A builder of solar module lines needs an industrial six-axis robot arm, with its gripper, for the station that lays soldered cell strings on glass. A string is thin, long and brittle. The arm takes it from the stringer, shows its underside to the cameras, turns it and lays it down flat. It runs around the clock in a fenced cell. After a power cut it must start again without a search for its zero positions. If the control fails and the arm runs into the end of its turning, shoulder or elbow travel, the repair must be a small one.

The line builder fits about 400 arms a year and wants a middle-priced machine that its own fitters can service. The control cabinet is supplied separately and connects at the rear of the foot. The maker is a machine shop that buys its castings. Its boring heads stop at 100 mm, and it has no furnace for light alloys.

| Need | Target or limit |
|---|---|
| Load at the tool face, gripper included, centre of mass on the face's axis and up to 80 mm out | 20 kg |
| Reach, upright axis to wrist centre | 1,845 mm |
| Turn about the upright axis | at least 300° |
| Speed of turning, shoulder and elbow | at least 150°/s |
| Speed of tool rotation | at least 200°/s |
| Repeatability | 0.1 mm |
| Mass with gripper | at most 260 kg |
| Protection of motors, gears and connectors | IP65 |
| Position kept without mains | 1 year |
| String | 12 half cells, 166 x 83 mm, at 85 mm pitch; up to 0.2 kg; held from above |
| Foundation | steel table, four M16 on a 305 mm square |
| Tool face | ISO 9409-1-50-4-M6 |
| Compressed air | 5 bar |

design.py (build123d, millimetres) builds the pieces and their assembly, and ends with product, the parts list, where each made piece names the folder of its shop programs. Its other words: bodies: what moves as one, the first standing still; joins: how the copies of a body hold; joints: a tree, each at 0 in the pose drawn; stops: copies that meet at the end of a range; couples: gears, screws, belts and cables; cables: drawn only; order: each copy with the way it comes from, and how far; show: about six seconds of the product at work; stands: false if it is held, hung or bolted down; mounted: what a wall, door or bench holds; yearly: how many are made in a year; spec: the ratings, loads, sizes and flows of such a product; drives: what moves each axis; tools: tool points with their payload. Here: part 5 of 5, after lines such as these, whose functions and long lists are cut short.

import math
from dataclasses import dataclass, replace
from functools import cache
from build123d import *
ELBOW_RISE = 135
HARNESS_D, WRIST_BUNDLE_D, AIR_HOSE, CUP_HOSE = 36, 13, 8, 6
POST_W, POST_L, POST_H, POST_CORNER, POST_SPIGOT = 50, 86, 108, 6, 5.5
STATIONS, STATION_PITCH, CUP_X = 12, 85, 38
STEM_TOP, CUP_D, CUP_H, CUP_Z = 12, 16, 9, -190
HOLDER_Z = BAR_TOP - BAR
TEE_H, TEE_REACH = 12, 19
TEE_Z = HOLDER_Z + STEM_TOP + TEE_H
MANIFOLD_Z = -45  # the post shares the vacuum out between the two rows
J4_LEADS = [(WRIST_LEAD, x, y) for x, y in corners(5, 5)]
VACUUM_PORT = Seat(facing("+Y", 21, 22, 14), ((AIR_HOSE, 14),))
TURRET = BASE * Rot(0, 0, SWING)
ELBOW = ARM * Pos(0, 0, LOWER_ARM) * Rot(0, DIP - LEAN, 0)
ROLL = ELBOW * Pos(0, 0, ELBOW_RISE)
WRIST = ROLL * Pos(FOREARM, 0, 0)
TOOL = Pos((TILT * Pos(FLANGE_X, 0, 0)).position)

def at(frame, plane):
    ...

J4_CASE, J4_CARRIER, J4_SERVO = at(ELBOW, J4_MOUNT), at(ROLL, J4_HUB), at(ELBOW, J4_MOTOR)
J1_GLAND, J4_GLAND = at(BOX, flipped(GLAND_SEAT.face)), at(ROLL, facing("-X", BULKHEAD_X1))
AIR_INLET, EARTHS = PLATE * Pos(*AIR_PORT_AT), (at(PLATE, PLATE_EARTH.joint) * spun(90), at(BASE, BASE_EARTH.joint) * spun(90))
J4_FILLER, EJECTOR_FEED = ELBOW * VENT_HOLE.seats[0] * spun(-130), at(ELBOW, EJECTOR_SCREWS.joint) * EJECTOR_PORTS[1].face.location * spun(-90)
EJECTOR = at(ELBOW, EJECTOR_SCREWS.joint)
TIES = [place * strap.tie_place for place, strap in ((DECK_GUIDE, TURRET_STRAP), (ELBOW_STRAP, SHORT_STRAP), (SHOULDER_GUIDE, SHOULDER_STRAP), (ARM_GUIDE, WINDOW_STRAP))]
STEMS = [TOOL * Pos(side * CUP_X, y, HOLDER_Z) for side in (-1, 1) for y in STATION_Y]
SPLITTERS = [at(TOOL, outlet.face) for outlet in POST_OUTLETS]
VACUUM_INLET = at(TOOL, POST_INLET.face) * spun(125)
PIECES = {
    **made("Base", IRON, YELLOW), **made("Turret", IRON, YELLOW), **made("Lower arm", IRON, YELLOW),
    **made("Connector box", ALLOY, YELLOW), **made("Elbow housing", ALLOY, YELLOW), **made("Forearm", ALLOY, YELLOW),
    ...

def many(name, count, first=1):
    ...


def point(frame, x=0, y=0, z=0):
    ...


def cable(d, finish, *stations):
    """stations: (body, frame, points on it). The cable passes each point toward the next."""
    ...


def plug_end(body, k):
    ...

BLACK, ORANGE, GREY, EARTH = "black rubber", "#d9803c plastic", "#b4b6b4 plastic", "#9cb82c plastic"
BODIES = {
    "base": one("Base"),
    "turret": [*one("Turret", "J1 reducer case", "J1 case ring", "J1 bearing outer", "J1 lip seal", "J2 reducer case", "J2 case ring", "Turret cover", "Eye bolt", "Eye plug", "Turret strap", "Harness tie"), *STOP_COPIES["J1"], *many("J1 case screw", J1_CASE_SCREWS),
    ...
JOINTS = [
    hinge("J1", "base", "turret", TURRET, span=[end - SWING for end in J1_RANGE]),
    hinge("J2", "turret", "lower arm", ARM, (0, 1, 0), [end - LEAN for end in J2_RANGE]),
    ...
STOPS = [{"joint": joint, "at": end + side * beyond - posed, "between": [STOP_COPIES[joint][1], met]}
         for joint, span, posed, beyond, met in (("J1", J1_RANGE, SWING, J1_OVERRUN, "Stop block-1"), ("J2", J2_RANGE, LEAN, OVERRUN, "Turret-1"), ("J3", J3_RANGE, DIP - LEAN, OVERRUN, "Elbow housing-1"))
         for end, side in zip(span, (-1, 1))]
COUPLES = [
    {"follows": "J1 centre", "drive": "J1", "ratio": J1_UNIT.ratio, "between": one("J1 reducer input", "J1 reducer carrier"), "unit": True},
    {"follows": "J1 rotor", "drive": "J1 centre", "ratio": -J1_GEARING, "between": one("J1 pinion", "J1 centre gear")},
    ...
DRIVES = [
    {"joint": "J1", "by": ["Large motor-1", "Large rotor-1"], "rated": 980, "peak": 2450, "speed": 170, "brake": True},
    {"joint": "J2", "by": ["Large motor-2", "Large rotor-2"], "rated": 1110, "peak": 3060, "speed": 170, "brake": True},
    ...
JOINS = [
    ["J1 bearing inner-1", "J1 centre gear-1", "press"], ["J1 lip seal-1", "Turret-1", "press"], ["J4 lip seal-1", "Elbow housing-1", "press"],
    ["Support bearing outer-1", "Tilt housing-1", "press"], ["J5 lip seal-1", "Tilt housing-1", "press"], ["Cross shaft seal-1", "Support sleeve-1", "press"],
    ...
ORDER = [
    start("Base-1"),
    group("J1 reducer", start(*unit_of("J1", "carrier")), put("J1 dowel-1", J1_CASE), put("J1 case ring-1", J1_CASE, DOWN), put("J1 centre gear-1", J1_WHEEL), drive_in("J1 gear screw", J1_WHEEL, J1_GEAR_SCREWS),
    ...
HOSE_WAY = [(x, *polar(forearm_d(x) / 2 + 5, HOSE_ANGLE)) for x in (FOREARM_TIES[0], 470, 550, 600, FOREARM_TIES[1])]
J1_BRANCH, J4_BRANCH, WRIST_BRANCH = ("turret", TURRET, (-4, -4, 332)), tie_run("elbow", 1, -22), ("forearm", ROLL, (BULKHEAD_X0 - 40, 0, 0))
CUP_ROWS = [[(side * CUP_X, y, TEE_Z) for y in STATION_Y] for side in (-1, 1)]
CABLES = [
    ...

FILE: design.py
    cable(7, BLACK, J1_BRANCH, ("turret", TURRET, (-8, -26, 384), (-26, -66, 450), (-58, -73, 512)), plug_end("turret", 1)),
    cable(12, ORANGE, J1_BRANCH, ("turret", TURRET, (4, 16, 366), (26, 64, 376), (54, 130, 356), (78, 186, 366)), plug_end("turret", 2)),
    cable(7, BLACK, J1_BRANCH, ("turret", TURRET, (10, 14, 354), (34, 64, 360), (60, 150, 342), (80, 228, 366)), plug_end("turret", 3)),
    cable(9, ORANGE, J4_BRANCH, ("elbow", ELBOW, (72, -6, 108), (82, 30, 78), (78, 74, 74)), plug_end("elbow", 4)),
    cable(6, BLACK, J4_BRANCH, ("elbow", ELBOW, (66, -10, 105), (68, 30, 74), (72, 108, 76)), plug_end("elbow", 5)),
    cable(8, ORANGE, J4_BRANCH, ("elbow", ELBOW, (70, -14, 150), (60, -10, 174), (46, 10, 170)), ("elbow", J4_SERVO, (46, -11, -74))),
    cable(6, "#c8c8c4 plastic", J4_BRANCH, ("elbow", ELBOW, (52, -20, 134), (16, -12, 146), (-18, 10, 150)), ("elbow", J4_SERVO, (29, 6, -134))),
    cable(AIR_HOSE, BLACK, J4_BRANCH, ("elbow", ELBOW, (86, -6, 104), (94, 24, 86), (103, 92, 83), (116, 128, 116), (132, 132, 182)), ("elbow", EJECTOR_FEED, (0, 36, 12), (0, 24, 12))),
    cable(4, BLACK, J4_BRANCH, ("elbow", ELBOW, (80, -6, 108), (88, 22, 92), (96, 92, 88), (112, 120, 120), (146, 116, 186)), ("elbow", EJECTOR, (-4, 24, 22), (0, 11, 21))),
    cable(WRIST_BUNDLE_D, BLACK, ("elbow", TIES[1], (10, -22, 29)), ("elbow", ELBOW, (75, -25, 128), (90, -7, 133), (110, 0, ELBOW_RISE), (125, 0, ELBOW_RISE)), ("forearm", ROLL, (225, 0, 0), (260, 0, 0), (430, 0, -12), (570, 0, -1)), WRIST_BRANCH),
    *(cable(d, finish, WRIST_BRANCH, ("forearm", J4_GLAND, (u, v, 26), (u, v, 18), (u, v, 0), (u, v, -6)), ("forearm", WRIST, (-250, (u + y) / 2, 5 - v), (-233, y, 25), (-214, y, 37), *rest)) for (d, u, v), (finish, y, rest) in zip(J4_LEADS, (
        (BLACK, 12, ((-172, 22, 37), (-156, 46, 37), (-140, 55, 22), (-138.5, 55, 5))), (BLACK, -16, ((-204, -40, 37), (-201, -55, 22), (-201, -55, 5))),
        (ORANGE, -10, ((-194, -38, 37), (-189, -55, 22), (-189, -55, 5))), (ORANGE, 6, ((-165, 18, 37), (-146, 46, 37), (-128, 55, 22), (-126.5, 55, 5)))))),
    # The ties let the vacuum hose slide, so that J4 draws on the loop at the wrist.
    cable(AIR_HOSE, BLACK, ("elbow", at(EJECTOR, VACUUM_PORT.face), (0, 0, 0), (0, 0, 12)), ("elbow", ROLL, (188, 132, 36), (210, 122, -16), (268, 92, -22)), ("forearm", ROLL, (325, 68, 4), (362, 50, 24), *HOSE_WAY, (656, 40, 35), (700, 62, 50)), ("forearm", WRIST, (-150, 96, 54), (-80, 102, 34), (-48, 108, -12)),
          ("forearm", WRIST, (-66, 106, -66), (-86, 86, -116), (-64, 58, -158), (-12, 46, -150)),  # the slack of J4 to J6 hangs behind the wrist
          ("tool", VACUUM_INLET, (0, 50, 12), (0, 24, 12))),

    *(cable(CUP_HOSE, BLACK, ("tool", TOOL, (side * (POST_W / 2 + TEE_H), 0, MANIFOLD_Z + rise * TEE_REACH), *((side * x, y, z) for x, y, z in loop), (side * CUP_X, end * (STATION_PITCH / 2 - TEE_REACH), TEE_Z)))
      for side in (-1, 1) for rise, end, loop in ((1, -1, ((46, -4, -8), (70, -14, -14), (80, -20, -60), (64, -4, -110), (42, -8, TEE_Z))), (-1, 1, ((44, -6, -84), (58, -14, -104), (44, 2, -122))))),
    *(cable(CUP_HOSE, BLACK, ("tool", TOOL, (x, y + TEE_REACH, z), (x, y + STATION_PITCH - TEE_REACH, z))) for row in CUP_ROWS for x, y, z in row[:-1] if y != -STATION_PITCH / 2),
]

product = {
    "name": "Six-axis solar string handling arm",
    "yearly": 400,
    "pieces": PIECES,
    "bodies": BODIES,
    "joins": JOINS,
    "joints": JOINTS,
    "stops": STOPS,
    "couples": COUPLES,
    "drives": DRIVES,
    "tools": [{"on": "Tool flange-1", "at": point(TOOL), "payload_kg": 20}],
    "cables": CABLES,
    "order": ORDER,
    "stands": False,
    "mounted": ["Base-1", *many("Foot bolt", 4)],
    "show": [
        {"move": {"J2": 9, "J3": 1, "J5": -10}, "seconds": 0.8},
        {"move": {"J2": -14, "J3": -6, "J5": 20}, "seconds": 0.8},
        {"move": {"J1": 100, "J2": -22, "J3": 22, "J5": 0, "J6": 100}, "seconds": 1.3},
        {"move": {"J2": -4, "J3": 22, "J5": -18}, "seconds": 0.7},
        {"move": {"J1": -75, "J2": -25, "J3": -5, "J4": 45, "J5": -20, "J6": -75}, "seconds": 1.8},
        {"move": {"J1": 0, "J2": 0, "J3": 0, "J4": 0, "J5": 0, "J6": 0}, "seconds": 1.1},
    ],
    # IP65 holds for the drives, the wrist and the connector box; base, lower arm and forearm hold only sheathed leads, and drain
    "spec": {"grams": 234000, "ip": 65, "mates": [["Tool flange-1", "PCD 50"]],
             "flows": [{"of": "air", "bar": 5, "in": point(AIR_INLET, z=12), "out": point(AIR_INLET, z=-22), "bore": 4},
                       {"of": "air", "in": point(SPLITTERS[0], 0, TEE_REACH - 2, TEE_H), "out": point(VACUUM_INLET, 0, 22, 12), "bore": 2},
                       {"of": "air", "in": point(STEMS[1], 0, 0, CUP_Z - HOLDER_Z + 1), "out": point(STEMS[1], 0, TEE_REACH - 2, STEM_TOP + TEE_H), "bore": 1.5}]},
}
